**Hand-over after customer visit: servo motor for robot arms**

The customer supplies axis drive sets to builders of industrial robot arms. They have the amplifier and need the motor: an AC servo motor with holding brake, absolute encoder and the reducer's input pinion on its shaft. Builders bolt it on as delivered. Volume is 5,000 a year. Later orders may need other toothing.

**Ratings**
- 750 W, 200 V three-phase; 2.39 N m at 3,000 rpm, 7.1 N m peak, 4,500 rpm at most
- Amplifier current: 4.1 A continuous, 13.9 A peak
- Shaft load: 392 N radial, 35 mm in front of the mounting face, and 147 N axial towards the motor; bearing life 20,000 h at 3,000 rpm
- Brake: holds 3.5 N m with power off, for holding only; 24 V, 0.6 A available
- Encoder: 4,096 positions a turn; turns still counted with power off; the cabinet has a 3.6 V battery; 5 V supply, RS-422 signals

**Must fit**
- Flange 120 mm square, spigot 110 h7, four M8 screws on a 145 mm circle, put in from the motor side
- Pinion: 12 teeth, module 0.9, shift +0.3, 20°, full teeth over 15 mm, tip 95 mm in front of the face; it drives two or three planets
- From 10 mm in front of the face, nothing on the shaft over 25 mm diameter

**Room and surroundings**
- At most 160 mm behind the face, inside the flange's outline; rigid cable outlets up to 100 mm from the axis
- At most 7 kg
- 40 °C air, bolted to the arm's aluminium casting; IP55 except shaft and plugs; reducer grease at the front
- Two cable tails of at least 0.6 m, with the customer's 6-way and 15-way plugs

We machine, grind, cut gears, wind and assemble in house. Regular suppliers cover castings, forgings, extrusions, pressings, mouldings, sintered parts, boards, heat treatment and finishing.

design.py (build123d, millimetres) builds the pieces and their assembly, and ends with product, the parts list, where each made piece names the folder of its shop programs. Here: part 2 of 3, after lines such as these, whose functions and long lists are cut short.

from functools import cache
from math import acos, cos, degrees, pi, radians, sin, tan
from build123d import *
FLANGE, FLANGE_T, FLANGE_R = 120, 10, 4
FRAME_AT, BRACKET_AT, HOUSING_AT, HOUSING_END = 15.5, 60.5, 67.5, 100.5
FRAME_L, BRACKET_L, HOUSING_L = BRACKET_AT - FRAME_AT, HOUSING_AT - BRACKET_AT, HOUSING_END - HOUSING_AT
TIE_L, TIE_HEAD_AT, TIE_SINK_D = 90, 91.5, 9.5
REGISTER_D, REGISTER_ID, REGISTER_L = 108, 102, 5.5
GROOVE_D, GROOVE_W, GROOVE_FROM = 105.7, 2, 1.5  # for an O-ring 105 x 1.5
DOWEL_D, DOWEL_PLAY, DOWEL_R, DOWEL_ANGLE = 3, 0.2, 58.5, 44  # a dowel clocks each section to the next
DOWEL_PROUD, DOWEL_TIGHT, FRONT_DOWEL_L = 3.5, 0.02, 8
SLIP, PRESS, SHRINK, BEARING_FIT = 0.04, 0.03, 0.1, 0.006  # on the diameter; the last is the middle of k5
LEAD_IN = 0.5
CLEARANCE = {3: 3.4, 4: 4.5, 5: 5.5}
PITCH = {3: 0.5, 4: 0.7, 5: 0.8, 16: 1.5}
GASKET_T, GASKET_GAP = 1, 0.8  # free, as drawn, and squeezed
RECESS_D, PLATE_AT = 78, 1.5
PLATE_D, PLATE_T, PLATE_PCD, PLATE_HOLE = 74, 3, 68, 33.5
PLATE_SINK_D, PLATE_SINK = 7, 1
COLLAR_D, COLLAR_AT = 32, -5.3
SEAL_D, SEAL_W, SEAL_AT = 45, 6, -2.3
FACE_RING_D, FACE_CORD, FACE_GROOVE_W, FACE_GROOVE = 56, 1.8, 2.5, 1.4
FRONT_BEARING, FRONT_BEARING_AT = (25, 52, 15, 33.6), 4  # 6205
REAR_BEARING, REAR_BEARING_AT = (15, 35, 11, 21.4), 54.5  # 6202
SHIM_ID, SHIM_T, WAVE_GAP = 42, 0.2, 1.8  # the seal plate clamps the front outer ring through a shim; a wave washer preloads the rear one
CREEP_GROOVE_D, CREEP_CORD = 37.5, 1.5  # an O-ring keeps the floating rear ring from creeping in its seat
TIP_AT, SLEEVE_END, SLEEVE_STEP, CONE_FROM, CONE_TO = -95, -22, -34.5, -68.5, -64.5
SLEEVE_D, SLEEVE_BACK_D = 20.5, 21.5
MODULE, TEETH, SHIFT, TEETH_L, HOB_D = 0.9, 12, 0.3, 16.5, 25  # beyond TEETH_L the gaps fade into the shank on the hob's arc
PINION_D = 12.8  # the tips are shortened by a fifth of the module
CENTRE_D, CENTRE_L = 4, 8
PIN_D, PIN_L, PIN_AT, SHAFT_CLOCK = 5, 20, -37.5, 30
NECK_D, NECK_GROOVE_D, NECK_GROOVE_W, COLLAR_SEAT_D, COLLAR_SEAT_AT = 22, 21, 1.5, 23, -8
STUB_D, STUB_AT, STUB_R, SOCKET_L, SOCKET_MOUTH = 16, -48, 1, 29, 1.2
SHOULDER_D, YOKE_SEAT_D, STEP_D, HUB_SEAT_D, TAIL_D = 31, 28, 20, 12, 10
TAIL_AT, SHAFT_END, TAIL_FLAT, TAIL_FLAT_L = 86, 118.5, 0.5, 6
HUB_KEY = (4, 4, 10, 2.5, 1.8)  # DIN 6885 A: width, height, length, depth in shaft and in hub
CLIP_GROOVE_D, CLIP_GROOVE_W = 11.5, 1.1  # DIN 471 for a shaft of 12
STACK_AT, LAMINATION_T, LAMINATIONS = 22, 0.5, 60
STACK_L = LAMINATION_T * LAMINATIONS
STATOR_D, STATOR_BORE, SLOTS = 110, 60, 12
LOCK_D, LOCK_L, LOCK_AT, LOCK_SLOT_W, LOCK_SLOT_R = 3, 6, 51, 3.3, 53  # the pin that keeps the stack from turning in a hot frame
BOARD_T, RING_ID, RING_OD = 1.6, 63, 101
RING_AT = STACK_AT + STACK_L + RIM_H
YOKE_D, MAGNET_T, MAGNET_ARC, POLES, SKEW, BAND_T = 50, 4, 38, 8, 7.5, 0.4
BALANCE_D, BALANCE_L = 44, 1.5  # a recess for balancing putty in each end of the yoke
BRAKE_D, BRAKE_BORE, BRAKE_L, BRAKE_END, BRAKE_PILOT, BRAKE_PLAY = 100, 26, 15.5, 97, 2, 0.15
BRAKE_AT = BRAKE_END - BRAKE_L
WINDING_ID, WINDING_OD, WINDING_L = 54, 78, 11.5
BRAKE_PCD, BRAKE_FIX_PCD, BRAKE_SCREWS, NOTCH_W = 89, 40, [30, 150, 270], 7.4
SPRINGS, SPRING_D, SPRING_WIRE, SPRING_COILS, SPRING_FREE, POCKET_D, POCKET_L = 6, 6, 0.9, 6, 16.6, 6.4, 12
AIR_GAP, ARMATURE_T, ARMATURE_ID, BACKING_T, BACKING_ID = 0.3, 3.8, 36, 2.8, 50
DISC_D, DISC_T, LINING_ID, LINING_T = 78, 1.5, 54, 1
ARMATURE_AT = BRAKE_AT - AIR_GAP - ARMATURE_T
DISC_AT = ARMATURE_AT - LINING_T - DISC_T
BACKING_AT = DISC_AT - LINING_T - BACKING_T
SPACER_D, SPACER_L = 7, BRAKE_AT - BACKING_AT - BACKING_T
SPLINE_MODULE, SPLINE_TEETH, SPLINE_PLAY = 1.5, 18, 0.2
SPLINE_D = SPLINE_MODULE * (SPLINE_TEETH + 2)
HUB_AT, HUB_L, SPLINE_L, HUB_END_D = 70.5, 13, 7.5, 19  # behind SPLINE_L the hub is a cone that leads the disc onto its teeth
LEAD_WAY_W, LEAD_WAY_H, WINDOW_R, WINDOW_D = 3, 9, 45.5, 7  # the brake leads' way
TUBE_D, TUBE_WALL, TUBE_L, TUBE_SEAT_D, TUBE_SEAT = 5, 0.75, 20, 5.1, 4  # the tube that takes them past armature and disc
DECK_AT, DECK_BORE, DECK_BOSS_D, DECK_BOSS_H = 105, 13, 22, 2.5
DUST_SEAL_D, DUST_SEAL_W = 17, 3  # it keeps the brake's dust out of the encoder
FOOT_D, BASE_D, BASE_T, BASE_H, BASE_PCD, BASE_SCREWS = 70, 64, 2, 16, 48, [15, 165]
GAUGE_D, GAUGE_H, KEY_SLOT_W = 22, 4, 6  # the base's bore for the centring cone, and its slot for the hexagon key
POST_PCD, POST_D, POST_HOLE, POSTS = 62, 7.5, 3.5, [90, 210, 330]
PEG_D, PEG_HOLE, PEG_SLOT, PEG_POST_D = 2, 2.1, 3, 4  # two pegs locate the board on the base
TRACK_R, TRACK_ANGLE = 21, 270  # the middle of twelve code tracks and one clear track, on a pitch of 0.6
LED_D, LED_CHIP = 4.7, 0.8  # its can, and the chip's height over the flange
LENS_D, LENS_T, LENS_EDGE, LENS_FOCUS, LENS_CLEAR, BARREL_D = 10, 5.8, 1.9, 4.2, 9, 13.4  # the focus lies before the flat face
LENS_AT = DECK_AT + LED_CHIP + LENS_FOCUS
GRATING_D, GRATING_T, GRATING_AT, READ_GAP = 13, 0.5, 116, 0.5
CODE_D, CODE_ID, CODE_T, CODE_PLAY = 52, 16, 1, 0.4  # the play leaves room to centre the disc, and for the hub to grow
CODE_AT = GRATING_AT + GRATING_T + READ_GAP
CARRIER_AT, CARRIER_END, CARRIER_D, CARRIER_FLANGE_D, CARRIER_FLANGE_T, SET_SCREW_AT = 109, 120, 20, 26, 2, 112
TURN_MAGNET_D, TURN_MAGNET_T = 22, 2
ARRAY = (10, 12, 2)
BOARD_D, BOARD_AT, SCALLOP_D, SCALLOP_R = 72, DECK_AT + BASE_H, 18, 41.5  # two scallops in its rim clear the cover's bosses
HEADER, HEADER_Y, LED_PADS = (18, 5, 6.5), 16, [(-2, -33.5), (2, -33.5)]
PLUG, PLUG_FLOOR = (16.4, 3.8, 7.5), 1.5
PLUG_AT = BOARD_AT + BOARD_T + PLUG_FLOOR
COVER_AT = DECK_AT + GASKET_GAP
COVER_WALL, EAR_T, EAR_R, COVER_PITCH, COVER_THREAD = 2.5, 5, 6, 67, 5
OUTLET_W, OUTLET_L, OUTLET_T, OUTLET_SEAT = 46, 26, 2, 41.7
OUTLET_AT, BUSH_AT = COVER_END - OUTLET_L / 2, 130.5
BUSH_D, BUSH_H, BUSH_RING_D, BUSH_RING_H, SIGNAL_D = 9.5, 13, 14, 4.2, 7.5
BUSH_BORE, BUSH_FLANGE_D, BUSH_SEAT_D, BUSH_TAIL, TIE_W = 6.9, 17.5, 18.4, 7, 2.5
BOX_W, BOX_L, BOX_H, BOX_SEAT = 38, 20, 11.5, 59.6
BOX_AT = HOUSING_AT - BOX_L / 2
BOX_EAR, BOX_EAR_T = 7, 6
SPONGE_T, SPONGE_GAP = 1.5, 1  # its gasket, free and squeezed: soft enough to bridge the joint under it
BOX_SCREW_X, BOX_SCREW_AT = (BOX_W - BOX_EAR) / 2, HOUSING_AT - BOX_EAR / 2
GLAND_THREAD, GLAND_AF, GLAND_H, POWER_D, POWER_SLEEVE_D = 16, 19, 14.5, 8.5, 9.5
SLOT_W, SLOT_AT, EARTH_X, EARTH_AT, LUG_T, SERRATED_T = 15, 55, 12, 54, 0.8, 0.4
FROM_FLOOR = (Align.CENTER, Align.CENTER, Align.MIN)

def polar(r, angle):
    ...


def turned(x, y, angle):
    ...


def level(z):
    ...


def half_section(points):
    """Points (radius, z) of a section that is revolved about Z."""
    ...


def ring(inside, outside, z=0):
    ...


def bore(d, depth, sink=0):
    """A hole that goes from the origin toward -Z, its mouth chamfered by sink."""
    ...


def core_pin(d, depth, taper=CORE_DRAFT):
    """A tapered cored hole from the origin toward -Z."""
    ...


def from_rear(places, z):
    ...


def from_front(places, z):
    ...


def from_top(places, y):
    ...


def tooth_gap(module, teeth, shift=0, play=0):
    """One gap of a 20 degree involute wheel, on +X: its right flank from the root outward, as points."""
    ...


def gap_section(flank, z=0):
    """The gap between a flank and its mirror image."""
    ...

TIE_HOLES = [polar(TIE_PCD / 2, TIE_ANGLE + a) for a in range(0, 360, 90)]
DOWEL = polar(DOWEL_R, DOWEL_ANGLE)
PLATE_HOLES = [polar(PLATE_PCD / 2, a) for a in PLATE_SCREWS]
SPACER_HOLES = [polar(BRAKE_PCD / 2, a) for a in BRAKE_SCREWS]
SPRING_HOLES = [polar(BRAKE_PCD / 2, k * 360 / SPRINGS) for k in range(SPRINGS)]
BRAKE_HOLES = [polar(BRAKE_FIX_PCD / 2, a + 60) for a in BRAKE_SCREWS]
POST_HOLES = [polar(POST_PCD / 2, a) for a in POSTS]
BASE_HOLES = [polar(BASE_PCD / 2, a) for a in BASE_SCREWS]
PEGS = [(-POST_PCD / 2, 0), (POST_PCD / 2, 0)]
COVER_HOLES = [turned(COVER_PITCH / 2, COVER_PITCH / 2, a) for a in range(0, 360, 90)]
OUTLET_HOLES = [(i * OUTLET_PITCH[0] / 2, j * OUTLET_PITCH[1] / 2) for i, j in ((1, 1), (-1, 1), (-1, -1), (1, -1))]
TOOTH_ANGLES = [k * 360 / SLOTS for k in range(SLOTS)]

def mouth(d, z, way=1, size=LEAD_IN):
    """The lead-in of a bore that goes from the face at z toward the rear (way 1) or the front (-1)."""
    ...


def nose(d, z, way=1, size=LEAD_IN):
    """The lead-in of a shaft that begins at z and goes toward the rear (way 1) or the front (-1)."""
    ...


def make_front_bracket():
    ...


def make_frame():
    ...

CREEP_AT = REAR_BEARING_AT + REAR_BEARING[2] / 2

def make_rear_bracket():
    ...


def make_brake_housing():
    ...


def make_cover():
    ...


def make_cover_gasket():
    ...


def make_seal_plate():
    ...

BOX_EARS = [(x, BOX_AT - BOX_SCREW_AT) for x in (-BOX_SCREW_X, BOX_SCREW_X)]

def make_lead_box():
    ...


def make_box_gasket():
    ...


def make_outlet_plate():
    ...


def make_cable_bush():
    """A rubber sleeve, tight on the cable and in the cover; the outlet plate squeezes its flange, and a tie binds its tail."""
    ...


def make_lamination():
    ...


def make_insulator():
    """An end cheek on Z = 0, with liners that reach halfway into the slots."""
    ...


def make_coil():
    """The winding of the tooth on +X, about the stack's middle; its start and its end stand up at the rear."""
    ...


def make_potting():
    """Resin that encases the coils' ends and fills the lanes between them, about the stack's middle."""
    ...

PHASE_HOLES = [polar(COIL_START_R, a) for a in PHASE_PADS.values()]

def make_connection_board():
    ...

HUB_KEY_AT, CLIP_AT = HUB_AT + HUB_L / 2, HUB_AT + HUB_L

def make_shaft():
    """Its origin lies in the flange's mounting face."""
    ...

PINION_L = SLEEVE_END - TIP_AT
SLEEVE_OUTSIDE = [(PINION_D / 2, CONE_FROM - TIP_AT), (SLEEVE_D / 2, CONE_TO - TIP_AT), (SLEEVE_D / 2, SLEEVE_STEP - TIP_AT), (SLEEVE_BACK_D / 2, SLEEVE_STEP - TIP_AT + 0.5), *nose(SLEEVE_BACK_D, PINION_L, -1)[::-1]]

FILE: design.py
def make_pinion():
    """Its origin is the tip."""
    flank = tooth_gap(MODULE, TEETH, SHIFT)
    with BuildPart() as pinion:
        revolve(half_section([(0, 0), *nose(PINION_D, 0), *SLEEVE_OUTSIDE, (0, PINION_L)]), Axis.Z)
        with Locations((0, 0, PINION_L)):
            add(bore(STUB_D, SOCKET_L, SOCKET_MOUTH), mode=Mode.SUBTRACT)
        with Locations(*from_front([(0, 0)], 0)):
            add(bore(CENTRE_D, CENTRE_L, LEAD_IN), mode=Mode.SUBTRACT)
        with Locations(Plane.YZ.offset(SLEEVE_D).shift_origin((SLEEVE_D, 0, PIN_AT - TIP_AT))):
            Hole(PIN_D / 2, 2 * SLEEVE_D)
        with BuildPart(mode=Mode.PRIVATE) as gap:
            extrude(gap_section(flank), TEETH_L, dir=(0, 0, 1))
            revolve(gap_section(flank, TEETH_L), Axis((flank[0][0] + HOB_D / 2, 0, TEETH_L), (0, 1, 0)), 36)
        with PolarLocations(0, TEETH):
            add(gap.part, mode=Mode.SUBTRACT)
    return pinion.part


def sleeve_section(inside, outside, length, edge=0.3):
    """A ring with all four edges chamfered."""
    a, b = inside / 2, outside / 2
    return half_section([(a + edge, 0), (b - edge, 0), (b, edge), (b, length - edge), (b - edge, length), (a + edge, length), (a, length - edge), (a, edge)])


COLLAR_L = FRONT_BEARING_AT - COLLAR_AT


def make_collar():
    """The lip seal's track; it holds the front bearing against the shaft's shoulder."""
    with BuildPart() as collar:
        revolve(sleeve_section(COLLAR_SEAT_D, COLLAR_D, COLLAR_L, LEAD_IN), Axis.Z)
    return collar.part


def hub_keyway(key, d):
    with BuildSketch() as sketch:
        Rectangle(key[0], d / 2 + key[4], align=(Align.CENTER, Align.MIN))
    return sketch.sketch


def yoke_end(z, way):
    """The balancing recess in the face at z, and the bore's lead-in on its floor."""
    return [(BALANCE_D / 2, z), (BALANCE_D / 2, z + way * BALANCE_L), *mouth(YOKE_SEAT_D, z + way * BALANCE_L, way)]


def make_yoke():
    """Pressed on the shaft, 0.015 to 0.045 tight: that holds 120 N m at the least."""
    with BuildPart() as yoke:
        revolve(half_section([*yoke_end(0, 1)[::-1], *nose(YOKE_D - SLIP, 0), *nose(YOKE_D - SLIP, STACK_L, -1)[::-1], *yoke_end(STACK_L, -1)]), Axis.Z)
    return yoke.part


def make_magnet():
    r, length = YOKE_D / 2, STACK_L / 2 - 0.1
    with BuildPart() as magnet:
        revolve(half_section([(r, 0), (r + MAGNET_T, 0), (r + MAGNET_T, length), (r, length)]), Axis.Z, MAGNET_ARC)
    return magnet.part


def make_band():
    inside = YOKE_D + 2 * MAGNET_T
    with BuildPart() as band:
        extrude(ring(inside, inside + 2 * BAND_T), STACK_L)
    return band.part


# ---------------------------------------------------------------- brake

def make_brake_body():
    """The electromagnet: two poles with the coil's groove between them."""
    with BuildPart() as body:
        revolve(sleeve_section(BRAKE_BORE, BRAKE_D - BRAKE_PLAY, BRAKE_L, LEAD_IN), Axis.Z)
        extrude(ring(WINDING_ID, WINDING_OD), WINDING_L, mode=Mode.SUBTRACT)
        with BuildSketch():
            with Locations((0, WINDOW_R - TUBE_D)):
                SlotCenterToCenter(2 * TUBE_D, LEAD_WAY_W, rotation=90)
        extrude(amount=LEAD_WAY_H, mode=Mode.SUBTRACT)
        with Locations(*from_front([(0, WINDOW_R)], 0)):
            add(bore(TUBE_SEAT_D, TUBE_SEAT), mode=Mode.SUBTRACT)
        with Locations(*from_front(SPRING_HOLES, 0)):
            add(bore(POCKET_D, POCKET_L), mode=Mode.SUBTRACT)
        with Locations(*from_front(SPACER_HOLES + BRAKE_HOLES, 0)):
            add(bore(4, BRAKE_L), mode=Mode.SUBTRACT)
    return body.part


def make_brake_coil():
    with BuildPart() as coil:
        extrude(ring(WINDING_ID + 0.2, WINDING_OD - 0.2), WINDING_L - 0.5)
    return coil.part


def make_lead_tube():
    """It stands in the magnet body and ends in the rear bracket's window, so that no slack of the coil's leads lies near the disc."""
    with BuildPart() as tube:
        extrude(ring(TUBE_D - 2 * TUBE_WALL, TUBE_D), TUBE_L)
    return tube.part


def notches(angles):
    """Round-ended notches in a rim, on the spacers' circle."""
    with BuildSketch() as sketch:
        for angle in angles:
            with Locations(polar(BRAKE_PCD / 2 + NOTCH_W, angle)):
                SlotCenterToCenter(2 * NOTCH_W, NOTCH_W, rotation=angle)
    return sketch.sketch


ARMATURE_NOTCHES = sorted(BRAKE_SCREWS + [(a + 60) % 360 for a in BRAKE_SCREWS])
BACKING_NOTCHES, BACKING_D = [a + 60 for a in BRAKE_SCREWS], BRAKE_D - 0.5


def make_armature():
    with BuildPart() as armature:
        with BuildSketch():
            add(ring(ARMATURE_ID, BACKING_D))
            add(notches(ARMATURE_NOTCHES), mode=Mode.SUBTRACT)
        extrude(amount=ARMATURE_T)
    return armature.part


def make_brake_plate():
    with BuildPart() as plate:
        with BuildSketch():
            add(ring(BACKING_ID, BACKING_D))
            add(notches(BACKING_NOTCHES), mode=Mode.SUBTRACT)
            with Locations(*SPACER_HOLES):
                Circle(CLEARANCE[4] / 2, mode=Mode.SUBTRACT)
        extrude(amount=BACKING_T)
    return plate.part


def spline_hole():
    """Corners of the brake disc's toothed hole: the hub's flanks from their base circle outward, with play."""
    side = tooth_gap(SPLINE_MODULE, SPLINE_TEETH, play=SPLINE_PLAY)[1:]
    tooth = [(x, -y) for x, y in side[::-1]] + side
    return [turned(x, y, k * 360 / SPLINE_TEETH) for k in range(SPLINE_TEETH) for x, y in tooth]


def make_brake_disc():
    with BuildPart() as disc:
        with BuildSketch():
            Circle(DISC_D / 2)
            Polygon(*spline_hole(), align=None, mode=Mode.SUBTRACT)
        extrude(amount=DISC_T)
    return disc.part


def make_lining():
    with BuildPart() as lining:
        extrude(ring(LINING_ID, DISC_D), LINING_T)
    return lining.part


HUB_OUTSIDE = [(HUB_END_D / 2, HUB_L), (SPLINE_D / 2, SPLINE_L), *nose(SPLINE_D, 0)[::-1]]


def make_brake_hub():
    with BuildPart() as hub:
        revolve(half_section([*HUB_OUTSIDE, *mouth(HUB_SEAT_D, 0), *mouth(HUB_SEAT_D, HUB_L, -1)[::-1]]), Axis.Z)
        extrude(hub_keyway(HUB_KEY, HUB_SEAT_D), HUB_L, mode=Mode.SUBTRACT)
        with BuildSketch():
            with PolarLocations(0, SPLINE_TEETH):
                add(gap_section(tooth_gap(SPLINE_MODULE, SPLINE_TEETH)))
        extrude(amount=HUB_L, mode=Mode.SUBTRACT)
    return hub.part


SPACER_ID = 4.3


def make_spacer():
    """It guides the armature; each set of three is ground to suit its lined disc, which sets the air gap."""
    with BuildPart() as spacer:
        extrude(ring(SPACER_ID, SPACER_D), SPACER_L)
    return spacer.part


SPRING_L = POCKET_L + AIR_GAP


def make_brake_spring():
    with BuildPart() as spring:
        extrude(ring(SPRING_D - 2 * SPRING_WIRE, SPRING_D), SPRING_L)
    return spring.part


# ---------------------------------------------------------------- encoder

TRACK = polar(TRACK_R, TRACK_ANGLE)


def make_encoder_base():
    """A cup round the code disc, with the barrel for LED, lens and grating, and posts and pegs for the board."""
    r, gauge, wall_h = BASE_D / 2, GAUGE_D / 2, BASE_H - 2
    ledge, top = LENS_AT - DECK_AT, GRATING_AT - DECK_AT
    with BuildPart() as base:
        revolve(half_section([(gauge, 0), (FOOT_D / 2, 0), (FOOT_D / 2 - 0.1, BASE_T), (r, BASE_T, 0.5), (r - 0.2, wall_h), (r - 1.8, wall_h), (r - 2, BASE_T, 1),
                              (gauge + 1.8, BASE_T, 0.5), (gauge + 1.7, GAUGE_H), (gauge + 0.1, GAUGE_H)]), Axis.Z)
        with BuildSketch(level(BASE_T)):
            with Locations(*POST_HOLES):
                Circle(POST_D / 2)
            with Locations(*PEGS):
                Circle(PEG_POST_D / 2)
        extrude(amount=BASE_H - BASE_T, taper=1)
        with Locations(*from_rear(PEGS, BASE_H)):
            Cylinder(PEG_D / 2, BOARD_T, align=FROM_FLOOR)
        with Locations(*from_rear(PEGS, BASE_H + BOARD_T)):
            Cone(PEG_D / 2, PEG_D / 2 - 0.4, 0.8, align=FROM_FLOOR)
        with Locations((*TRACK, BASE_T)):
            Cone(BARREL_D / 2, GRATING_D / 2, top - BASE_T, align=FROM_FLOOR)
        with BuildPart(mode=Mode.PRIVATE) as light_way:
            revolve(half_section([(0, 0), (LED_D / 2 + 0.03, 0), (LED_D / 2 + 0.07, BASE_T), (LENS_CLEAR / 2 - 0.1, BASE_T, 0.5), (LENS_CLEAR / 2, ledge), (LENS_D / 2 + 0.03, ledge),
                                  (LENS_D / 2 + 0.14, top), (0, top)]), Axis.Z)
        with Locations(TRACK):
            add(light_way.part, mode=Mode.SUBTRACT)
        with Locations(*from_rear(POST_HOLES, BASE_H)):
            add(core_pin(POST_HOLE + 0.5, BASE_H, 0.75), mode=Mode.SUBTRACT)
        with Locations(*from_rear(BASE_HOLES, BASE_T)):
            add(core_pin(POST_HOLE + 0.2, BASE_T), mode=Mode.SUBTRACT)
        # Slots for the key of the hub's set screw and for the LED's wires
        with BuildSketch(level(wall_h)):
            with PolarLocations(r - 1, 1, 90 + SHAFT_CLOCK):
                Rectangle(5, KEY_SLOT_W)
        extrude(amount=GAUGE_H - wall_h, taper=3, mode=Mode.SUBTRACT)
        with BuildSketch(level(BASE_T)):
            with Locations((0, -FOOT_D / 2 - 0.3)):
                RectangleRounded(7, 5, 1)
        extrude(amount=-BASE_T, taper=2, mode=Mode.SUBTRACT)
    return base.part


CARRIER_L, CARRIER_SEAT = CARRIER_END - CARRIER_AT, CODE_AT - CARRIER_AT
CARRIER_OUTSIDE = [*nose(CODE_ID - CODE_PLAY, CARRIER_L, -1), ((CODE_ID - CODE_PLAY) / 2, CARRIER_SEAT), (CARRIER_FLANGE_D / 2, CARRIER_SEAT),
                   (CARRIER_FLANGE_D / 2, CARRIER_SEAT - CARRIER_FLANGE_T), (CARRIER_D / 2, CARRIER_SEAT - CARRIER_FLANGE_T), *nose(CARRIER_D, 0)[::-1]]


def make_encoder_hub():
    """It slides along the shaft's tail to set the reading gap; its set screw bears on the tail's flat."""
    with BuildPart() as hub:
        revolve(half_section([*CARRIER_OUTSIDE, *mouth(TAIL_D, 0), (TAIL_D / 2, CARRIER_L)]), Axis.Z)
        with Locations(*from_top([(0, SET_SCREW_AT - CARRIER_AT)], CARRIER_D / 2)):
            add(bore(3, CARRIER_D / 2), mode=Mode.SUBTRACT)
    return hub.part


def make_code_disc():
    with BuildPart() as disc:
        extrude(ring(CODE_ID, CODE_D), CODE_T)
    return disc.part


def make_turn_magnet():
    with BuildPart() as magnet:
        extrude(ring(CODE_ID, TURN_MAGNET_D), TURN_MAGNET_T)
    return magnet.part


def make_grating():
    with BuildPart() as grating:
        Cylinder(GRATING_D / 2, GRATING_T, align=FROM_FLOOR)
    return grating.part


def make_lens():
    r, rise = LENS_D / 2, LENS_T - LENS_EDGE
    with BuildPart() as lens:
        with BuildSketch(Plane.XZ):
            with BuildLine():
                Polyline((0, LENS_T), (0, 0), (r, 0), (r, LENS_EDGE))
                RadiusArc((r, LENS_EDGE), (0, LENS_T), -(r * r + rise * rise) / (2 * rise))
            make_face()
        revolve(axis=Axis.Z)
    return lens.part


def make_photodiode_array():
    with BuildPart() as array:
        Box(*ARRAY, align=FROM_FLOOR)
    return array.part


def make_led():
    """A TO-46 can with a flat window; its flange lies under Z = 0."""
    with BuildPart() as led:
        revolve(half_section([(0, -0.4), (2.7, -0.4), (2.7, 0), (LED_D / 2, 0), (LED_D / 2, 2.5, 0.3), (0, 2.5)]), Axis.Z)
        with BuildSketch():
            with GridLocations(2.5, 1, 2, 1):
                Circle(0.25)
        extrude(amount=-2.5)
    return led.part


SCALLOPS = [polar(SCALLOP_R, 90 + a) for a in (-26, 26)]


def make_encoder_board():
    with BuildPart() as board:
        with BuildSketch():
            Circle(BOARD_D / 2)
            with Locations(*SCALLOPS):
                Circle(SCALLOP_D / 2, mode=Mode.SUBTRACT)
            with Locations(*POST_HOLES):
                Circle(POST_HOLE / 2, mode=Mode.SUBTRACT)
            with Locations(PEGS[0]):
                Circle(PEG_HOLE / 2, mode=Mode.SUBTRACT)
            with Locations(PEGS[1]):
                SlotOverall(PEG_SLOT, PEG_HOLE, mode=Mode.SUBTRACT)
        extrude(amount=BOARD_T)
    return board.part


def make_board_plug():
    """Two rows on a pitch of 2, with a rib that keys it."""
    with BuildPart() as plug:
        Box(*PLUG, align=FROM_FLOOR)
        with Locations((0, PLUG[1] / 2)):
            Box(3, HEADER[1] - PLUG[1], PLUG[2], align=FROM_FLOOR)
    return plug.part


def make_board_header():
    with BuildPart() as header:
        Box(*HEADER, align=FROM_FLOOR)
        with Locations((0, 0, PLUG_FLOOR)):
            add(make_board_plug(), mode=Mode.SUBTRACT)
    return header.part


# ---------------------------------------------------------------- standard parts

def screw(d, length, head, recess):
    """Shank and head about Z, the head's underside on Z = 0; recess: the sketch of its drive."""
    tip = 0.12 * d
    with BuildPart() as part:
        revolve(half_section([(0, -length), (d / 2 - tip, -length), (d / 2, tip - length), (d / 2, 0), *head, (0, head[-1][1])]), Axis.Z)
        extrude(Pos(0, 0, head[-1][1]) * recess, -0.55 * head[-1][1], mode=Mode.SUBTRACT)
    return part.part


def socket(across):
    with BuildSketch() as sketch:
        RegularPolygon(across / 2, 6, major_radius=False)
    return sketch.sketch


def cap_screw(d, length):
    """ISO 4762"""
    r, key = {3: (2.75, 2.5), 4: (3.5, 3), 5: (4.25, 4)}[d]
    return screw(d, length, [(r, 0), (r, 0.9 * d), (r - 0.08 * d, d)], socket(key))


def button_screw(d, length):
    """ISO 7380"""
    r, h, key = {3: (2.85, 1.65, 2), 4: (3.8, 2.2, 2.5)}[d]
    return screw(d, length, [(r, 0), (r, 0.15 * h), (0.8 * r, 0.7 * h, 0.6 * r), (0.42 * r, h)], socket(key))


def pan_screw(length):
    """ISO 7045, M3"""
    with BuildSketch() as cross:
        Rectangle(2.9, 0.7)
        Rectangle(0.7, 2.9)
    return screw(3, length, [(2.8, 0), (2.8, 1.9, 1), (1.6, 2.4)], cross.sketch)


def set_screw(length):
    """ISO 4026, M3"""
    with BuildPart() as part:
        revolve(half_section([(0, -length), (1.15, -length), (1.5, 0.35 - length), (1.5, 0), (0, 0)]), Axis.Z)
        extrude(socket(1.5), -2, mode=Mode.SUBTRACT)
    return part.part


def ball_track(bearing, play=0):
    """The room that the balls sweep, as one ring; it runs 0.5 deep in the inner ring's groove."""
    inside, outside, width, shoulder = bearing
    ball_r = 0.14 * (outside - inside)
    return Pos(0, 0, width / 2) * Solid.make_torus(shoulder / 2 - 0.5 + ball_r, ball_r + play)


def make_inner_ring(bearing):
    with BuildPart() as part:
        extrude(ring(bearing[0], bearing[3]), bearing[2])
        add(ball_track(bearing, 0.02), mode=Mode.SUBTRACT)
    return part.part


def make_outer_ring(bearing):
    with BuildPart() as part:
        revolve(sleeve_section(bearing[3] + 0.4, bearing[1], bearing[2]), Axis.Z)
        add(ball_track(bearing))
    return part.part


def make_o_ring(inside, cord):
    with BuildPart() as part:
        Torus((inside + cord) / 2, cord / 2)
    return part.part


def make_lip_seal(shaft_d, outside, width):  # ISO 6194
    """Its lip points to -Z."""
    r, shaft, wall = outside / 2, shaft_d / 2, width / 4
    with BuildPart() as seal:
        revolve(half_section([(r, 0), (r, width), (shaft + 0.4 * wall, width), (shaft + 0.6 * wall, 2 * wall), (shaft - 0.2, 1.2 * wall), (shaft + 0.5 * wall, 0.4 * wall),
                              (shaft + 1.5 * wall, 0.4 * wall), (shaft + 1.5 * wall, width - wall), (r - wall, width - wall), (r - wall, 0)]), Axis.Z)
    return seal.part


def make_wave_washer():
    """Three waves, drawn 0.1 into the faces that it presses on."""
    thickness = 0.4
    rise = (WAVE_GAP + 0.2 - thickness) / 2
    rims = [Edge.make_spline([(*polar(r, a), rise * (1 + cos(radians(3 * a))) - 0.1) for a in range(0, 360, 10)], periodic=True) for r in (14, 17.2)]
    with BuildPart() as washer:
        add(Solid.extrude(Face.make_surface_from_curves(*rims), (0, 0, thickness)))
    return washer.part


def make_key(key):
    with BuildPart() as part:
        with BuildSketch(Plane.XZ):
            SlotOverall(key[2], key[0], rotation=90)
        extrude(amount=-key[1])
    return part.part


def make_circlip():
    with BuildPart() as clip:
        with BuildSketch():
            with Locations((0, -0.4)):
                Circle(7.5)
            with Locations((0, 7.4)):
                RectangleRounded(7, 3.4, 1.2)
            Circle(CLIP_GROOVE_D / 2, mode=Mode.SUBTRACT)
            Rectangle(1, 10, align=(Align.CENTER, Align.MIN), mode=Mode.SUBTRACT)
            with Locations((-2, 7.5), (2, 7.5)):
                Circle(0.8, mode=Mode.SUBTRACT)
        extrude(amount=1)
    return clip.part


def make_spring_pin():
    with BuildPart() as pin:
        with BuildSketch():
            add(ring(PIN_D - 2, PIN_D))
            Rectangle(PIN_D, 0.5, align=(Align.MIN, Align.CENTER), mode=Mode.SUBTRACT)
        extrude(amount=PIN_L / 2, both=True)
        chamfer(pin.edges().filter_by(GeomType.CIRCLE).group_by(SortBy.RADIUS)[-1], 0.5)
    return pin.part


def make_dowel(d, length):
    with BuildPart() as pin:
        Cylinder(d / 2, length, align=FROM_FLOOR)
        chamfer(pin.edges().filter_by(GeomType.CIRCLE), 0.3)
    return pin.part


def make_washer(inside, outside, thickness):
    with BuildPart() as washer:
        extrude(ring(inside, outside), thickness)
    return washer.part


def make_cable_tie():
    """Drawn tight, 0.3 into the bush's tail."""
    inside = BUSH_D - 0.6
    with BuildPart() as tie:
        extrude(ring(inside, inside + 2), TIE_W / 2, both=True)
        with Locations((inside / 2 + 2.5, 0)):
            Box(4, 4.6, TIE_W + 1.5)
    return tie.part


def make_gland():
    r = GLAND_AF / 2
    with BuildPart() as gland:
        revolve(half_section([(0, -5), (GLAND_THREAD / 2, -5), (GLAND_THREAD / 2, 0), (r - 0.5, 0), (r - 0.5, 1), (r - 1.5, 1), (r - 1.5, 2), (r - 0.5, 2),
                              (r - 0.5, GLAND_H, 3.5), (0, GLAND_H)]), Axis.Z)
        with BuildSketch(level(2)):
            RegularPolygon(r, 6, major_radius=False)
        extrude(amount=5.5)
        Hole(POWER_SLEEVE_D / 2)
    return gland.part


def make_earth_lug():
    with BuildPart() as lug:
        with BuildSketch():
            Circle(2.75)
            Rectangle(6, 3, align=(Align.MAX, Align.CENTER))
            Circle(1.6, mode=Mode.SUBTRACT)
        extrude(amount=LUG_T)
        with Locations((-5, 0)):
            Box(3, 3, 2.6, align=FROM_FLOOR)
    return lug.part


def make_plug(columns, rows, pitch, length):
    """A latching nylon housing that lies on Z = 0; the cable enters at X = 0."""
    width, height = columns * pitch + 1.2, rows * pitch + 1.2
    with BuildPart() as plug:
        Box(length, width, height, align=(Align.MIN, Align.CENTER, Align.MIN))
        with Locations((length / 2, 0, height)):
            Box(length / 2, 4, 1.6, align=(Align.MIN, Align.CENTER, Align.MIN))
        with BuildSketch(Plane.YZ.offset(length)):
            with Locations((0, height / 2)):
                with GridLocations(pitch, pitch, columns, rows):
                    Circle(0.38 * pitch)
        extrude(amount=-length / 2, mode=Mode.SUBTRACT)
    return plug.part


# ---------------------------------------------------------------- assembly

# The motor lies on its side, the pinion toward -Y
MOTOR = Plane(origin=(0, 0, FLANGE / 2), x_dir=(-1, 0, 0), z_dir=(0, 1, 0)).location
ROTOR = MOTOR * Rot(0, 0, SHAFT_CLOCK)
FRONT, REAR, UP, DOWN = [0, -1, 0], [0, 1, 0], [0, 0, 1], [0, 0, -1]
SQUEEZE, JOINT_Y = (GASKET_T - GASKET_GAP) / 2, 1.2 - FLANGE / 2
BOX_Y, BUSH_Y = BOX_SEAT + SPONGE_GAP, OUTLET_SEAT - GASKET_GAP - SQUEEZE
POWER_PLUG, SIGNAL_PLUG = Location((-30, 172, 0), (0, 0, 185)), Location((-106, -30, 0), (0, 0, -35))


def at(z, x=0, y=0):
    return MOTOR * Pos(x, y, z)


def on_top(y, z, x=0):
    return MOTOR * from_top([(x, z)], y)[0]


def spot(x, y, z):
    """A point of the motor, in the product's frame."""
    return [round(v, 2) for v in at(z, x, y).position]


def radial(angle):
    x, y = polar(1, angle + SHAFT_CLOCK)
    return [round(-x, 4), 0, round(y, 4)]


def cable(d, finish, points, start=None, end=None):
    """A cable through points, heading at each from the one before to the one after."""
    ways = [Vector(points[min(k + 1, len(points) - 1)]) - Vector(points[max(k - 1, 0)]) for k in range(len(points))]
    ways[0], ways[-1] = Vector(start or ways[0]), Vector(end or ways[-1])
    return {"d": d, "finish": finish, "through": [["stator", list(p), [round(v, 3) for v in way.normalized()]] for p, way in zip(points, ways)]}


def copies(name, count, first=1):
    return [f"{name}-{k}" for k in range(first, first + count)]


def put(names, way=None, travel=40, **more):
    return {"put": [names] if isinstance(names, str) else names, **({"from": way, "travel": travel} if way else {}), **more}


def made(folder, material, finish, **more):
    return {"folder": folder, "material": material, "finish": finish, **more}


def close_fit(d, z, size, position=0.03, ra=1.6):
    """A round face that fits, for the drawings."""
    return {"at": [0, -d / 2, z], "size": size, "position": position, "ra": ra}


def close_face(x, y, z, place=0.05):
    """A plane face whose place counts, for the drawings."""
    return {"at": [x, y, z], "place": place}


def dowel_hole(z, size):
    return {"at": [*DOWEL, z], "size": size, "position": 0.1}


def drawing(face_at, *seats):
    """The joint face and the first seat are the datums."""
    return {"general": "ISO 2768-mK", "datums": [[0, JOINT_Y, face_at], seats[0]["at"]], "features": list(seats)}


def sizes(*features):
    return {"general": "ISO 2768-mK", "features": list(features)}


def bought(name, material, finish, grams, **more):
    return {"bought": name, "material": material, "finish": finish, "grams": grams, **more}


if __name__ == "__main__":
    lamination, insulator, coil, magnet = make_lamination(), make_insulator(), make_coil(), make_magnet()
    lining, spacer, spring = make_lining(), make_spacer(), make_brake_spring()
    body_ring = make_o_ring((GROOVE_D + REGISTER_D) / 2 - 1.5, 1.5)  # stretched into its groove
    tie_bolt, m4x12, m4x16, m3x10, m3x6 = cap_screw(5, TIE_L), cap_screw(4, 12), button_screw(4, 16), cap_screw(3, 10), button_screw(3, 6)
    plate_screw, box_screw, post_screw = pan_screw(8), pan_screw(12), pan_screw(25)
    serrated = make_washer(3.2, 6, SERRATED_T)
    assembly = Compound(children=[
        at(0) * make_front_bracket(),  # Front bracket-1
        at(FRAME_AT) * make_frame(),  # Stator frame-1
        at(BRACKET_AT) * make_rear_bracket(),  # Rear bracket-1
        at(HOUSING_AT) * make_brake_housing(),  # Brake housing-1
        *[MOTOR * place * tie_bolt for place in from_rear(TIE_HOLES, TIE_HEAD_AT)],  # Tie bolt
        *[at(z + GROOVE_FROM + GROOVE_W / 2) * body_ring for z in (FRAME_AT, HOUSING_AT)],  # Housing O-ring
        at(FRAME_AT + DOWEL_PROUD - FRONT_DOWEL_L, *DOWEL) * make_dowel(DOWEL_D, FRONT_DOWEL_L),  # Front dowel-1
        at(BRACKET_AT - DOWEL_PROUD, *DOWEL) * make_dowel(DOWEL_D, BRACKET_L + 2 * DOWEL_PROUD),  # Rear dowel-1
        at(PLATE_AT) * make_seal_plate(),  # Seal plate-1
        at(PLATE_AT + FACE_GROOVE / 2) * make_o_ring(FACE_RING_D, FACE_CORD),  # Plate O-ring-1
        at(SEAL_AT) * make_lip_seal(COLLAR_D, SEAL_D, SEAL_W),  # Lip seal-1
        at(FRONT_BEARING_AT - SHIM_T) * make_washer(SHIM_ID, FRONT_BEARING[1] - 0.2, SHIM_T),  # Bearing shim-1
        *[MOTOR * place * plate_screw for place in from_front(PLATE_HOLES, PLATE_AT - PLATE_T + PLATE_SINK)],  # Plate screw, thread lock

        at(FRONT_BEARING_AT) * make_outer_ring(FRONT_BEARING),  # Front bearing outer ring-1
        at(FRONT_BEARING_AT) * make_inner_ring(FRONT_BEARING),  # Front bearing inner ring-1
        at(REAR_BEARING_AT) * make_outer_ring(REAR_BEARING),  # Rear bearing outer ring-1
        at(REAR_BEARING_AT) * make_inner_ring(REAR_BEARING),  # Rear bearing inner ring-1
        at(REAR_BEARING_AT + REAR_BEARING[2]) * make_wave_washer(),  # Wave washer-1
        at(CREEP_AT) * make_o_ring((REAR_BEARING[1] + CREEP_GROOVE_D) / 2 - CREEP_CORD, CREEP_CORD),  # Bearing O-ring-1
        *[at(STACK_AT + k * LAMINATION_T) * lamination for k in range(LAMINATIONS)],  # Stator lamination
        *[MOTOR * place * insulator for place in from_front([(0, 0)], STACK_AT) + from_rear([(0, 0)], STACK_AT + STACK_L)],  # Stator insulator
        *[at(STACK_AT + STACK_L / 2) * Rot(0, 0, angle) * coil for angle in TOOTH_ANGLES],  # Stator coil
        at(STACK_AT + STACK_L / 2) * make_potting(),  # Stator potting-1
        at(RING_AT) * make_connection_board(),  # Connection board-1
        on_top(LOCK_SLOT_R + 0.3, LOCK_AT) * make_dowel(LOCK_D, LOCK_L),  # Stator pin-1
        ROTOR * make_shaft(),  # Shaft-1
        ROTOR * Pos(0, 0, COLLAR_AT) * make_collar(),  # Shaft collar-1
        ROTOR * Pos(0, 0, TIP_AT) * make_pinion(),  # Pinion-1
        ROTOR * Location((0, 0, PIN_AT), (0, 90, 0)) * make_spring_pin(),  # Pinion pin-1
        ROTOR * Pos(0, 0, STACK_AT) * make_yoke(),  # Rotor yoke-1
        *[ROTOR * Location((0, 0, STACK_AT + row * (STACK_L / 2 + 0.1)), (0, 0, k * 360 / POLES + row * SKEW)) * magnet for row in (0, 1) for k in range(POLES)],  # Rotor magnet
        ROTOR * Pos(0, 0, STACK_AT) * make_band(),  # Rotor band-1
        ROTOR * Pos(0, HUB_SEAT_D / 2 - HUB_KEY[3], HUB_KEY_AT) * make_key(HUB_KEY),  # Hub key-1
        ROTOR * Pos(0, 0, HUB_AT) * make_brake_hub(),  # Brake hub-1
        ROTOR * Pos(0, 0, CLIP_AT) * make_circlip(),  # Circlip-1
        ROTOR * Pos(0, 0, DISC_AT) * make_brake_disc(),  # Brake disc-1
        *[ROTOR * Pos(0, 0, z) * lining for z in (DISC_AT - LINING_T, DISC_AT + DISC_T)],  # Brake lining
        at(BRAKE_AT) * make_brake_body(),  # Brake magnet body-1
        at(BRAKE_AT + 0.5) * make_brake_coil(),  # Brake coil-1
        at(BRAKE_AT + TUBE_SEAT - TUBE_L, 0, WINDOW_R) * make_lead_tube(),  # Brake lead tube-1
        at(ARMATURE_AT) * make_armature(),  # Brake armature-1
        at(BACKING_AT) * make_brake_plate(),  # Brake plate-1
        *[at(BRAKE_AT - AIR_GAP, x, y) * spring for x, y in SPRING_HOLES],  # Brake spring
        *[at(BRAKE_AT - SPACER_L, x, y) * spacer for x, y in SPACER_HOLES],  # Brake spacer
        *[MOTOR * place * m4x16 for place in from_front(SPACER_HOLES, BACKING_AT)],  # Brake plate screw, thread lock
        *[MOTOR * place * m4x12 for place in from_rear(BRAKE_HOLES, HOUSING_END)],  # Brake screw, thread lock
        at(BRAKE_END + 0.3) * make_lip_seal(TAIL_D, DUST_SEAL_D, DUST_SEAL_W),  # Dust seal-1
        at(DECK_AT) * make_encoder_base(),  # Encoder base-1
        *[MOTOR * place * plate_screw for place in from_rear(BASE_HOLES, DECK_AT + BASE_T)],  # Base screw, thread lock
        at(DECK_AT, *TRACK) * make_led(),  # Encoder LED-1
        at(LENS_AT, *TRACK) * make_lens(),  # Encoder lens-1
        at(GRATING_AT, *TRACK) * make_grating(),  # Encoder grating-1
        ROTOR * Pos(0, 0, CARRIER_AT) * make_encoder_hub(),  # Encoder hub-1
        ROTOR * Pos(0, 0, CODE_AT) * make_code_disc(),  # Encoder code disc-1
        ROTOR * Pos(0, 0, CODE_AT + CODE_T) * make_turn_magnet(),  # Turn magnet-1
        ROTOR * from_top([(0, SET_SCREW_AT)], TAIL_D / 2 - TAIL_FLAT + 5)[0] * set_screw(5),  # Encoder set screw, thread lock-1
        at(BOARD_AT) * make_encoder_board(),  # Encoder board-1
        at(BOARD_AT - ARRAY[2], *TRACK) * make_photodiode_array(),  # Photodiode array-1
        at(BOARD_AT + BOARD_T, 0, HEADER_Y) * make_board_header(),  # Board header-1
        at(PLUG_AT, 0, HEADER_Y) * make_board_plug(),  # Board plug-1
        *[MOTOR * place * post_screw for place in from_rear(POST_HOLES, BOARD_AT + BOARD_T)],  # Board screw, thread lock
        at(DECK_AT - SQUEEZE) * make_cover_gasket(),  # Cover gasket-1
        at(COVER_AT) * make_cover(),  # Encoder cover-1
        *[MOTOR * place * m3x10 for place in from_rear(COVER_HOLES, COVER_AT + EAR_T)],  # Cover screw, thread lock
        on_top(BUSH_Y, BUSH_AT) * make_cable_bush(),  # Cable bush-1
        on_top(BUSH_Y - BUSH_TAIL / 2 - 0.5, BUSH_AT) * make_cable_tie(),  # Cable tie-1
        on_top(OUTLET_SEAT, OUTLET_AT) * make_outlet_plate(),  # Outlet plate-1
        *[on_top(OUTLET_SEAT + OUTLET_T, OUTLET_AT + z, x) * m3x6 for x, z in OUTLET_HOLES],  # Outlet screw, thread lock
        on_top(BOX_SEAT, EARTH_AT, EARTH_X) * make_earth_lug(),  # Earth lug-1
        on_top(BOX_SEAT + LUG_T, EARTH_AT, EARTH_X) * serrated,  # Earth washer-1
        on_top(BOX_SEAT + LUG_T + SERRATED_T, EARTH_AT, EARTH_X) * pan_screw(6),  # Earth screw-1
        on_top(BOX_SEAT - (SPONGE_T - SPONGE_GAP) / 2, BOX_AT) * make_box_gasket(),  # Lead box gasket-1
        on_top(BOX_Y, BOX_AT) * make_lead_box(),  # Lead box-1
        *[on_top(BOX_Y + BOX_EAR_T, BOX_SCREW_AT, x) * serrated for x, _ in BOX_EARS],  # Lead box earth washer
        *[on_top(BOX_Y + BOX_EAR_T + SERRATED_T, BOX_SCREW_AT, x) * box_screw for x, _ in BOX_EARS],  # Lead box screw, thread lock
        on_top(BOX_Y + BOX_H, BOX_AT) * make_gland(),  # Cable gland-1
        POWER_PLUG * make_plug(3, 2, 6.35, 27.4),  # Power plug-1
        SIGNAL_PLUG * make_plug(5, 3, 4.14, 23.6),  # Encoder plug-1
    ])

    PAINT, ALLOY = "#3e3f49 paint", "aluminium A380"
    laminations, coils, magnets = copies("Stator lamination", LAMINATIONS), copies("Stator coil", SLOTS), copies("Rotor magnet", 2 * POLES)
    GLAND_TOP, BUSH_TOP = BOX_Y + BOX_H + GLAND_H, BUSH_Y + BUSH_H
    POWER_END, SIGNAL_END = BOX_Y + BOX_H - 2, BUSH_Y - BUSH_TAIL
    SLEEVE_WAY = [spot(0, POWER_END, BOX_AT), spot(0, GLAND_TOP, BOX_AT), (-6.5, 53, 169), (-21, 45, 182)]
    POWER_WAY = [(-44, 26, 183), (-69.5, 2, 163), (-85, -19, 125), (-80, -40, 74), (-56, -56, 34), (-17, -61, 11), (39, -44.5, 4.5), (82, -6, 5.5),
                 (95, 47, 12.5), (83, 86, 10), (38, 151, 4.5), (-30, 172, 7)]
    SIGNAL_WAY = [spot(0, SIGNAL_END, BUSH_AT), spot(0, BUSH_TOP, BUSH_AT), (-13, 118, 127.5), (-24, 92, 127), (-28, 58, 124), (-50, 42, 130), (-84, 22, 122), (-114, 0, 90),
                  (-119, -24, 44), (-83, -46, 19), (-31, -53, 4), (34, -37, 4), (68, 3, 4), (90, 55, 4), (82, 112, 4), (37, 194, 4), (6, 219, 4), (-60, 207, 4),
                  (-140, 162, 4), (-162, 90, 4), (-134, 2, 4), (-106, -30, 7)]

    # Cores inside the motor
    RISE_AT = BRACKET_AT + 1.8  # between the connection board and the rear bracket's web
    phase_cores = [cable(1.6, f"{colour} plastic", [spot(x / 4, POWER_END, BOX_AT + 1), spot(0.55 * x, 54, RISE_AT - 0.8), spot(x, y, RISE_AT - 0.4)], start=DOWN)
                   for colour, (x, y) in zip(("red", "white", "blue"), PHASE_HOLES)]
    earth_core = cable(1.6, "#8fb030 plastic", [spot(-1, POWER_END, BOX_AT - 2), spot(EARTH_X - 6.5, BOX_SEAT + 1.3, EARTH_AT)], start=DOWN, end=[-1, 0, 0])
    brake_cores = [cable(1.2, "black plastic", [spot(x - 1, POWER_END, BOX_AT + 2.5), spot(x, 51, RISE_AT - 0.5), spot(x, WINDOW_R, HOUSING_AT - 1.5), spot(x, WINDOW_R, HOUSING_AT + 2),
                                                spot(x, WINDOW_R, BRAKE_AT), spot(x, WINDOW_R - 0.3, BRAKE_AT + TUBE_SEAT - 1), spot(x, WINDING_OD / 2, BRAKE_AT + LEAD_WAY_H - 1.5)], start=DOWN, end=DOWN)
                   for x in (-0.7, 0.7)]
    CORE_COLOURS = ["blue", "white", "yellow", "white", "green", "white", "black", "red", "#8fb030", "purple", "white", "grey", "white", "white", "orange"]
    # The signal cores lie in a loop of 110 under the cover's roof, so that the plug goes on and off with the cover held aside
    LOOP_CENTRE, LOOP_R, LOOP_AT = (-12, -6), 12, 134.5

    def signal_core(colour, across, row):
        z = LOOP_AT + row
        loop = [spot(LOOP_CENTRE[0] + x, LOOP_CENTRE[1] + y, z) for x, y in (polar(LOOP_R + across, a) for a in (180, 225, 270, 315, 360))]
        return cable(0.9, f"{colour} plastic", [spot(-0.8 * across, SIGNAL_END, BUSH_AT + row), spot(-4 - 0.8 * across, 27 + 0.6 * across, BUSH_AT + 1 + row),
                                                spot(-17 - 0.7 * across, 20 + 0.7 * across, z), spot(-23.5 - across, 7, z), *loop, spot(1.7 * across, HEADER_Y - 7, z + 0.5),
                                                spot(2 * across, HEADER_Y - 1 + 2 * row, PLUG_AT + PLUG[2])], start=DOWN, end=FRONT)

    signal_cores = [signal_core(colour, k // 2 - 3.5, 1 - k % 2) for k, colour in enumerate(CORE_COLOURS)]
    led_wires = [cable(0.8, f"{colour} plastic", [spot(0.62 * x, -TRACK_R, DECK_AT - 2), spot(x, y + 3.5, DECK_AT - 2), spot(x, y, DECK_AT + 2), spot(x, y, BOARD_AT)], start=DOWN, end=REAR)
                 for colour, (x, y) in zip(("red", "black"), LED_PADS)]

    product = {
        "name": "AC servo motor 750 W with holding brake, absolute encoder and pinion",
        "yearly": 5000,
        "part_of": "industrial robot arm",
        "stands": False,
        "mounted": ["Front bracket-1"],
        "pieces": {
            "Front bracket": made("front_bracket", ALLOY, PAINT),  # its mounting face is masked and stays bare; one finish is named
            "Stator frame": made("frame", ALLOY, PAINT),
            "Rear bracket": made("rear_bracket", ALLOY, PAINT),
            "Brake housing": made("brake_housing", ALLOY, PAINT),
            "Encoder cover": made("cover", ALLOY, PAINT),
            "Seal plate": made("seal_plate", ALLOY, PAINT),
            "Lead box": made("lead_box", ALLOY, PAINT),  # its two pads and the seats of its screws are masked, and earth it
            "Outlet plate": made("outlet_plate", "steel DC01", PAINT),
            "Cable bush": made("cable_bush", "rubber NBR", "black rubber"),
            "Cover gasket": made("cover_gasket", "rubber NBR", "black rubber"),
            "Lead box gasket": made("box_gasket", "foam", "black rubber"),  # closed-cell NBR sponge
            "Stator lamination": made("lamination", "electrical steel M400-50A", "steel"),
            "Stator insulator": made("insulator", "PBT-GF30 V0", "black plastic"),
            "Connection board": made("connection_board", "FR4", "green plastic"),
            "Shaft": made("shaft", "steel C45", "steel"),
            "Shaft collar": made("collar", "steel C45", "polished steel"),
            "Pinion": made("pinion", "case-hardening steel 16MnCr5", "steel"),
            "Rotor yoke": made("yoke", "steel C45", "steel"),
            "Brake magnet body": made("brake_body", "mild steel S235", "zinc steel"),
            "Brake armature": made("armature", "steel DC01", "blackened steel"),  # phosphated
            "Brake plate": made("brake_plate", "steel DC01", "blackened steel"),  # phosphated
            "Brake disc": made("brake_disc", "stainless steel 430", "stainless steel"),
            "Brake hub": made("brake_hub", "steel C45", "blackened steel"),
            "Brake spacer": made("spacer", "stainless steel 303", "stainless steel"),
            "Brake spring": made("brake_spring", "spring steel", "steel"),
            "Brake lead tube": made("lead_tube", "phenolic laminate", "#7a4a2a plastic"),
            "Encoder base": made("encoder_base", "PPS-GF40", "black plastic"),
            "Encoder hub": made("encoder_hub", "aluminium 6061-T6", "aluminium"),
            "Encoder board": made("encoder_board", "FR4", "green plastic"),
            "Stator coil": bought("enamelled copper wire 0.75 mm, class F, 55 turns", "copper", "copper", 22),
            "Stator potting": bought("filled epoxy potting resin, class F", "epoxy resin", "#3a3632 plastic", 86),
            "Rotor magnet": bought("NdFeB arc magnet N38SH, R29 x R25 x 15, nickel-plated", "NdFeB", "nickel", 8),
            "Rotor band": bought("aramid roving in epoxy", "aramid", "#c9b458 plastic", 3, flexible=True),  # wound on wet, then cured
            "Brake coil": bought("enamelled copper wire 0.3 mm, 980 turns, wound and potted: brake coil 24 V 11.5 W", "copper", "copper", 135),
            "Brake lining": bought("friction lining 78 x 54 x 1, ground to 0.03, for a holding brake of 4 N m", "phenolic laminate", "#4a3b32 plastic", 5),
            "Encoder code disc": bought("chrome-on-glass code disc 52 x 16 x 1, 12 bit absolute", "glass", "clear", 5),
            "Encoder grating": bought("chrome-on-glass reticle 13 x 0.5", "glass", "clear", 0.2),  # thirteen windows, all with the same open area
            "Encoder lens": bought("aspheric condenser lens 10 mm, focal length 8", "glass", "clear", 0.8),
            "Photodiode array": bought("photodiode array for optical encoders, 13 cells with current amplifiers, 5 V", "ceramic", "black plastic", 0.6),
            "Turn magnet": bought("ring magnet 22 x 16 x 2, magnetised across", "ferrite", "dark grey plastic", 2),
            "Encoder LED": bought("point-source infrared LED 850 nm 50 mA, TO-46 with flat window", "steel", "nickel", 0.3),
            "Board header": bought("JST B16B-PHDSS header, 16-way", "PA6", "white plastic", 1),
            "Board plug": bought("JST PHDR-16VS plug, 16-way", "PA6", "white plastic", 0.5),
            # Both bearings are ordered with radial clearance C3, as their inner rings sit tight and run warmer than the outer ones
            "Front bearing outer ring": {"bought": "BEARING 6205"},  # both bearings are greased and shielded; balls and shields go with the outer ring
            "Front bearing inner ring": {"bought": "BEARING 6205"},
            "Rear bearing outer ring": {"bought": "BEARING 6202"},
            "Rear bearing inner ring": {"bought": "BEARING 6202"},
            "Wave washer": bought("wave washer 34.4 x 28 x 0.4, free height 3", "spring steel", "blackened steel", 1, flexible=True),
            "Lip seal": bought("rotary shaft seal 32 x 45 x 6", "rubber FKM", "#4a2f28 rubber", 7),  # its rubber rim is 0.3 over the bore as sold, and drawn as fitted
            "Dust seal": bought("rotary shaft seal 10 x 17 x 3, without spring", "rubber NBR", "black rubber", 1),  # its lip is greased; drawn as fitted
            "Bearing O-ring": {"bought": "ORING 35x1.5"},
            "Housing O-ring": {"bought": "ORING 105x1.5"},
            "Plate O-ring": {"bought": "ORING 56x1.8"},
            "Hub key": bought("parallel key DIN 6885 A 4 x 4 x 10", "steel C45", "steel", 1),
            "Circlip": bought("circlip DIN 471 12 x 1", "spring steel", "blackened steel", 0.5, flexible=True),
            "Pinion pin": bought("spring pin ISO 8752 5 x 20", "spring steel", "blackened steel", 1.9),  # 5.5 across when free, and drawn as fitted
            "Stator pin": {"bought": "ISO2338 3x6"},
            "Front dowel": {"bought": "ISO2338 3x8"},
            "Rear dowel": {"bought": "ISO2338 3x14"},
            "Bearing shim": bought("shim ring DIN 988 42 x 52 x 0.2", "steel DC01", "steel", 1.1),  # picked from 0.1 to 0.45, to nip the outer ring by 0 to 0.05
            "Earth washer": bought("serrated lock washer DIN 6798 A 3.2", "spring steel", "zinc steel", 0.06),  # pressed flat, without its teeth
            "Lead box earth washer": bought("serrated lock washer DIN 6798 A 3.2", "spring steel", "blackened steel", 0.06),  # likewise
            "Cable tie": bought("cable tie 100 x 2.5, heat-stabilised", "PA6", "black plastic", 0.2, flexible=True),
            "Tie bolt": {"bought": "ISO4762 M5x90"},
            "Plate screw, thread lock": {"bought": "ISO7045 M3x8"},
            "Brake plate screw, thread lock": {"bought": "ISO7380 M4x16"},
            "Brake screw, thread lock": {"bought": "ISO4762 M4x12"},
            "Base screw, thread lock": {"bought": "ISO7045 M3x8"},
            "Encoder set screw, thread lock": {"bought": "ISO4026 M3x5"},
            "Cover screw, thread lock": {"bought": "ISO4762 M3x10"},
            "Board screw, thread lock": {"bought": "ISO7045 M3x25"},
            "Outlet screw, thread lock": {"bought": "ISO7380 M3x6", "finish": PAINT},
            "Earth screw": {"bought": "ISO7045 M3x6"},
            "Lead box screw, thread lock": {"bought": "ISO7045 M3x12", "finish": "blackened steel"},
            "Earth lug": bought("ring terminal M3 for 0.75 mm2", "copper", "tin", 0.4),
            "Cable gland": bought("low cable gland M16 x 1.5 with sealing ring, 6 to 10 mm, IP68", "PA6", "#45464e plastic", 5,
                                  threads=[{"male": True, "d": GLAND_THREAD, "pitch": PITCH[GLAND_THREAD], "from": [0, 0, 0], "to": [0, 0, -5]}]),
            "Power plug": bought("Universal MATE-N-LOK 6-way plug, 600 V 15 A", "PA6", "#f3efdf plastic", 8),  # both plugs without their crimped contacts
            "Encoder plug": bought("Mini-Universal MATE-N-LOK 15-way plug", "PA6", "#f3efdf plastic", 8),
        },
        "bodies": {
            "stator": ["Front bracket-1"],
            # The lined disc turns with the rotor, but floats along the hub's teeth and leaves the plate when the brake opens
            "rotor": ["Shaft-1", "Shaft collar-1", "Pinion-1", "Pinion pin-1", "Rotor yoke-1", *magnets, "Rotor band-1", "Front bearing inner ring-1",
                      "Rear bearing inner ring-1", "Hub key-1", "Brake hub-1", "Circlip-1", "Brake disc-1", *copies("Brake lining", 2),
                      "Encoder hub-1", "Encoder code disc-1", "Turn magnet-1", "Encoder set screw, thread lock-1"],
            "armature": ["Brake armature-1"],
        },
        "joins": [
            *[[a, b, "glue"] for a, b in zip(laminations, laminations[1:])],  # bonding varnish
            *[[name, "Stator frame-1", "press"] for name in laminations],  # shrink fit
            *[[name, side, "tie"] for name in coils for side in copies("Stator insulator", 2)],  # wound round them
            *[[name, "Connection board-1", "solder"] for name in coils],
            *[["Stator potting-1", name, "glue"] for name in coils + copies("Stator insulator", 2)],
            ["Rear bracket-1", "Stator frame-1", "glue"],  # a liquid gasket, as the leads cross this joint; it seals, and the tie bolts hold
            *[[name, "Rotor yoke-1", "glue"] for name in magnets],
            *[["Rotor band-1", name, "glue"] for name in magnets],
            *[[name, "Shaft-1", "press"] for name in ("Rotor yoke-1", "Shaft collar-1", "Pinion-1", "Pinion pin-1", "Front bearing inner ring-1", "Rear bearing inner ring-1")],
            ["Pinion pin-1", "Pinion-1", "press"],
            ["Stator pin-1", "Stator frame-1", "press"],
            ["Front dowel-1", "Front bracket-1", "press"],
            ["Rear dowel-1", "Rear bracket-1", "press"],
            ["Circlip-1", "Shaft-1", "snap"],
            ["Cable tie-1", "Cable bush-1", "clamp"],
            ["Lip seal-1", "Seal plate-1", "press"],
            ["Dust seal-1", "Brake housing-1", "press"],
            ["Cable bush-1", "Encoder cover-1", "press"],
            *[[name, "Brake magnet body-1", "glue"] for name in ("Brake coil-1", "Brake lead tube-1")],
            *[[name, "Brake disc-1", "glue"] for name in copies("Brake lining", 2)],
            *[[name, "Encoder hub-1", "glue"] for name in ("Encoder code disc-1", "Turn magnet-1")],  # an elastic adhesive, which lets the hub grow
            *[[name, "Encoder base-1", "glue"] for name in ("Encoder LED-1", "Encoder lens-1", "Encoder grating-1")],  # likewise
            ["Photodiode array-1", "Encoder board-1", "solder"],
            ["Board header-1", "Encoder board-1", "solder"],
            ["Board plug-1", "Board header-1", "press"],  # its contacts grip the pins
        ],
        "joints": [
            # The brake coil pulls the armature back against its springs; it is no axis of the controller, so no drive is listed
            {"name": "brake release", "type": "slide", "on": "stator", "moves": "armature", "at": spot(0, 0, ARMATURE_AT), "axis": REAR, "range": [0, AIR_GAP]},
            {"name": "shaft", "type": "hinge", "on": "stator", "moves": "rotor", "at": spot(0, 0, STACK_AT), "axis": FRONT, "after": {"brake release": AIR_GAP}},
        ],
        "stops": [{"joint": "brake release", "at": AIR_GAP, "between": ["Brake armature-1", "Brake magnet body-1"]},
                  {"joint": "brake release", "at": 0, "between": ["Brake armature-1", "Brake lining-2"]}],
        "springs": [{"copy": name, "from": ["stator", spot(x, y, BRAKE_AT + POCKET_L)], "to": ["armature", spot(x, y, BRAKE_AT - AIR_GAP)]}
                    for name, (x, y) in zip(copies("Brake spring", SPRINGS), SPRING_HOLES)],
        # The whole stack drives the magnets under the band, at 3000 rpm rated and 4500 at most; one copy of each is named
        "drives": [{"joint": "shaft", "by": ["Stator lamination-30", "Rotor band-1"], "rated": 2.39, "peak": 7.1, "speed": 27000, "brake": True}],
        # Supply: the amplifier, its dynamic brake and the stop circuit stand in the robot's cabinet; both cables end in their plugs.
        #   The motor has no fuse of its own: the cabinet's breaker and the amplifier's current limit and overload trip protect it.
        #   Phases U, V, W: amplifier, 200 V, 4.1 A rated and 13.9 A at peak; power plug 1 to 3, cores of 0.75 mm2, connection board, coils in star.
        #   Earth: power plug 4, ring terminal on a screw of its own in the stator frame. The lead box is bonded by its bare pads and two serrated washers.
        #   Brake: the amplifier's interlock output, 24 V, 0.48 A; power plug 5 and 6, two cores to the brake coil. Without current the springs close it.
        #     The coil's leads are crimped to these cores in the lead box; they are drawn unbroken
        #   Encoder: amplifier, 5 V, 0.2 A, and its battery, 3.6 V, 10 uA; A, B, C and S go to its RS-422 inputs; 15 cores from the encoder plug to the board plug.
        #   Encoder LED: 19 mA from the encoder board, on two wires. The motor has no fan and no temperature sensor.
        "cables": [
            cable(POWER_SLEEVE_D, "#474953 rubber", SLEEVE_WAY, start=UP, end=Vector(POWER_WAY[0]) - Vector(SLEEVE_WAY[-2])),
            cable(POWER_D, "#474953 rubber", SLEEVE_WAY + POWER_WAY, start=UP),
            cable(SIGNAL_D, "#474953 rubber", SIGNAL_WAY, start=UP),
            *phase_cores, earth_core, *brake_cores, *signal_cores, *led_wires,
        ],
        "order": [
            put("Front bracket-1"),
            put("Front dowel-1", REAR, 10),
            put(["Front bearing outer ring-1", "Front bearing inner ring-1"], FRONT),  # the bracket is warmed
            {"group": "rotor", "steps": [
                put("Shaft-1"),
                put("Rotor yoke-1", REAR, 100),
                *[put(name, radial(k % POLES * 360 / POLES + k // POLES * SKEW + MAGNET_ARC / 2), 20) for k, name in enumerate(magnets)],  # a comb jig sets pitch and skew
                put("Rotor band-1", in_place="wound"),  # then balanced to G2.5, with putty in the yoke's two recesses
                put(["Rear bearing outer ring-1", "Rear bearing inner ring-1"], REAR, 70)]},
            put("@rotor", REAR, 80),  # the front bearing's inner ring is propped from the front
            put("Shaft collar-1", FRONT, 60),  # collar and pinion are pressed on while the yoke can be propped from the rear
            put("Pinion-1", FRONT, 35),
            put("Pinion pin-1", radial(0), 25),  # the shaft is drilled and reamed for it only now, through the pinion's hole
            put("Bearing shim-1", FRONT, 110),
            put("Plate O-ring-1", FRONT, 110),
            {"group": "seal plate", "steps": [put("Seal plate-1"), put("Lip seal-1", REAR)]},
            put("@seal plate", FRONT, 110),
            put(copies("Plate screw, thread lock", 3), FRONT),
            put("Housing O-ring-1", REAR, 110),
            {"group": "stator", "steps": [
                {"group": "wound core", "steps": [
                    put(laminations[0]),
                    *[put(name, REAR, 10) for name in laminations[1:]],
                    put("Stator insulator-1", FRONT, 20),
                    put("Stator insulator-2", REAR, 20),
                    put(coils, in_place="wound"),
                    put("Connection board-1", REAR, 10),
                    put("Stator potting-1", in_place="poured")]},
                put("@wound core"),
                put("Stator frame-1", FRONT, 50),  # warmed to 150 degrees
                put("Stator pin-1", UP, 10)]},  # then, cold and with the winding capped, the frame's front face and both seats are turned true to the stack's bore
            put("@stator", REAR, 110),
            put("Wave washer-1", REAR, 60),
            {"group": "rear bracket", "steps": [put("Rear bracket-1"), put("Rear dowel-1", REAR, 15), put("Bearing O-ring-1", FRONT, 15)]},
            put("@rear bracket", REAR, 70),
            put("Housing O-ring-2", REAR, 60),
            put("Hub key-1", radial(90), 10),
            put("Brake hub-1", REAR, 50),
            put("Circlip-1", REAR, 40),
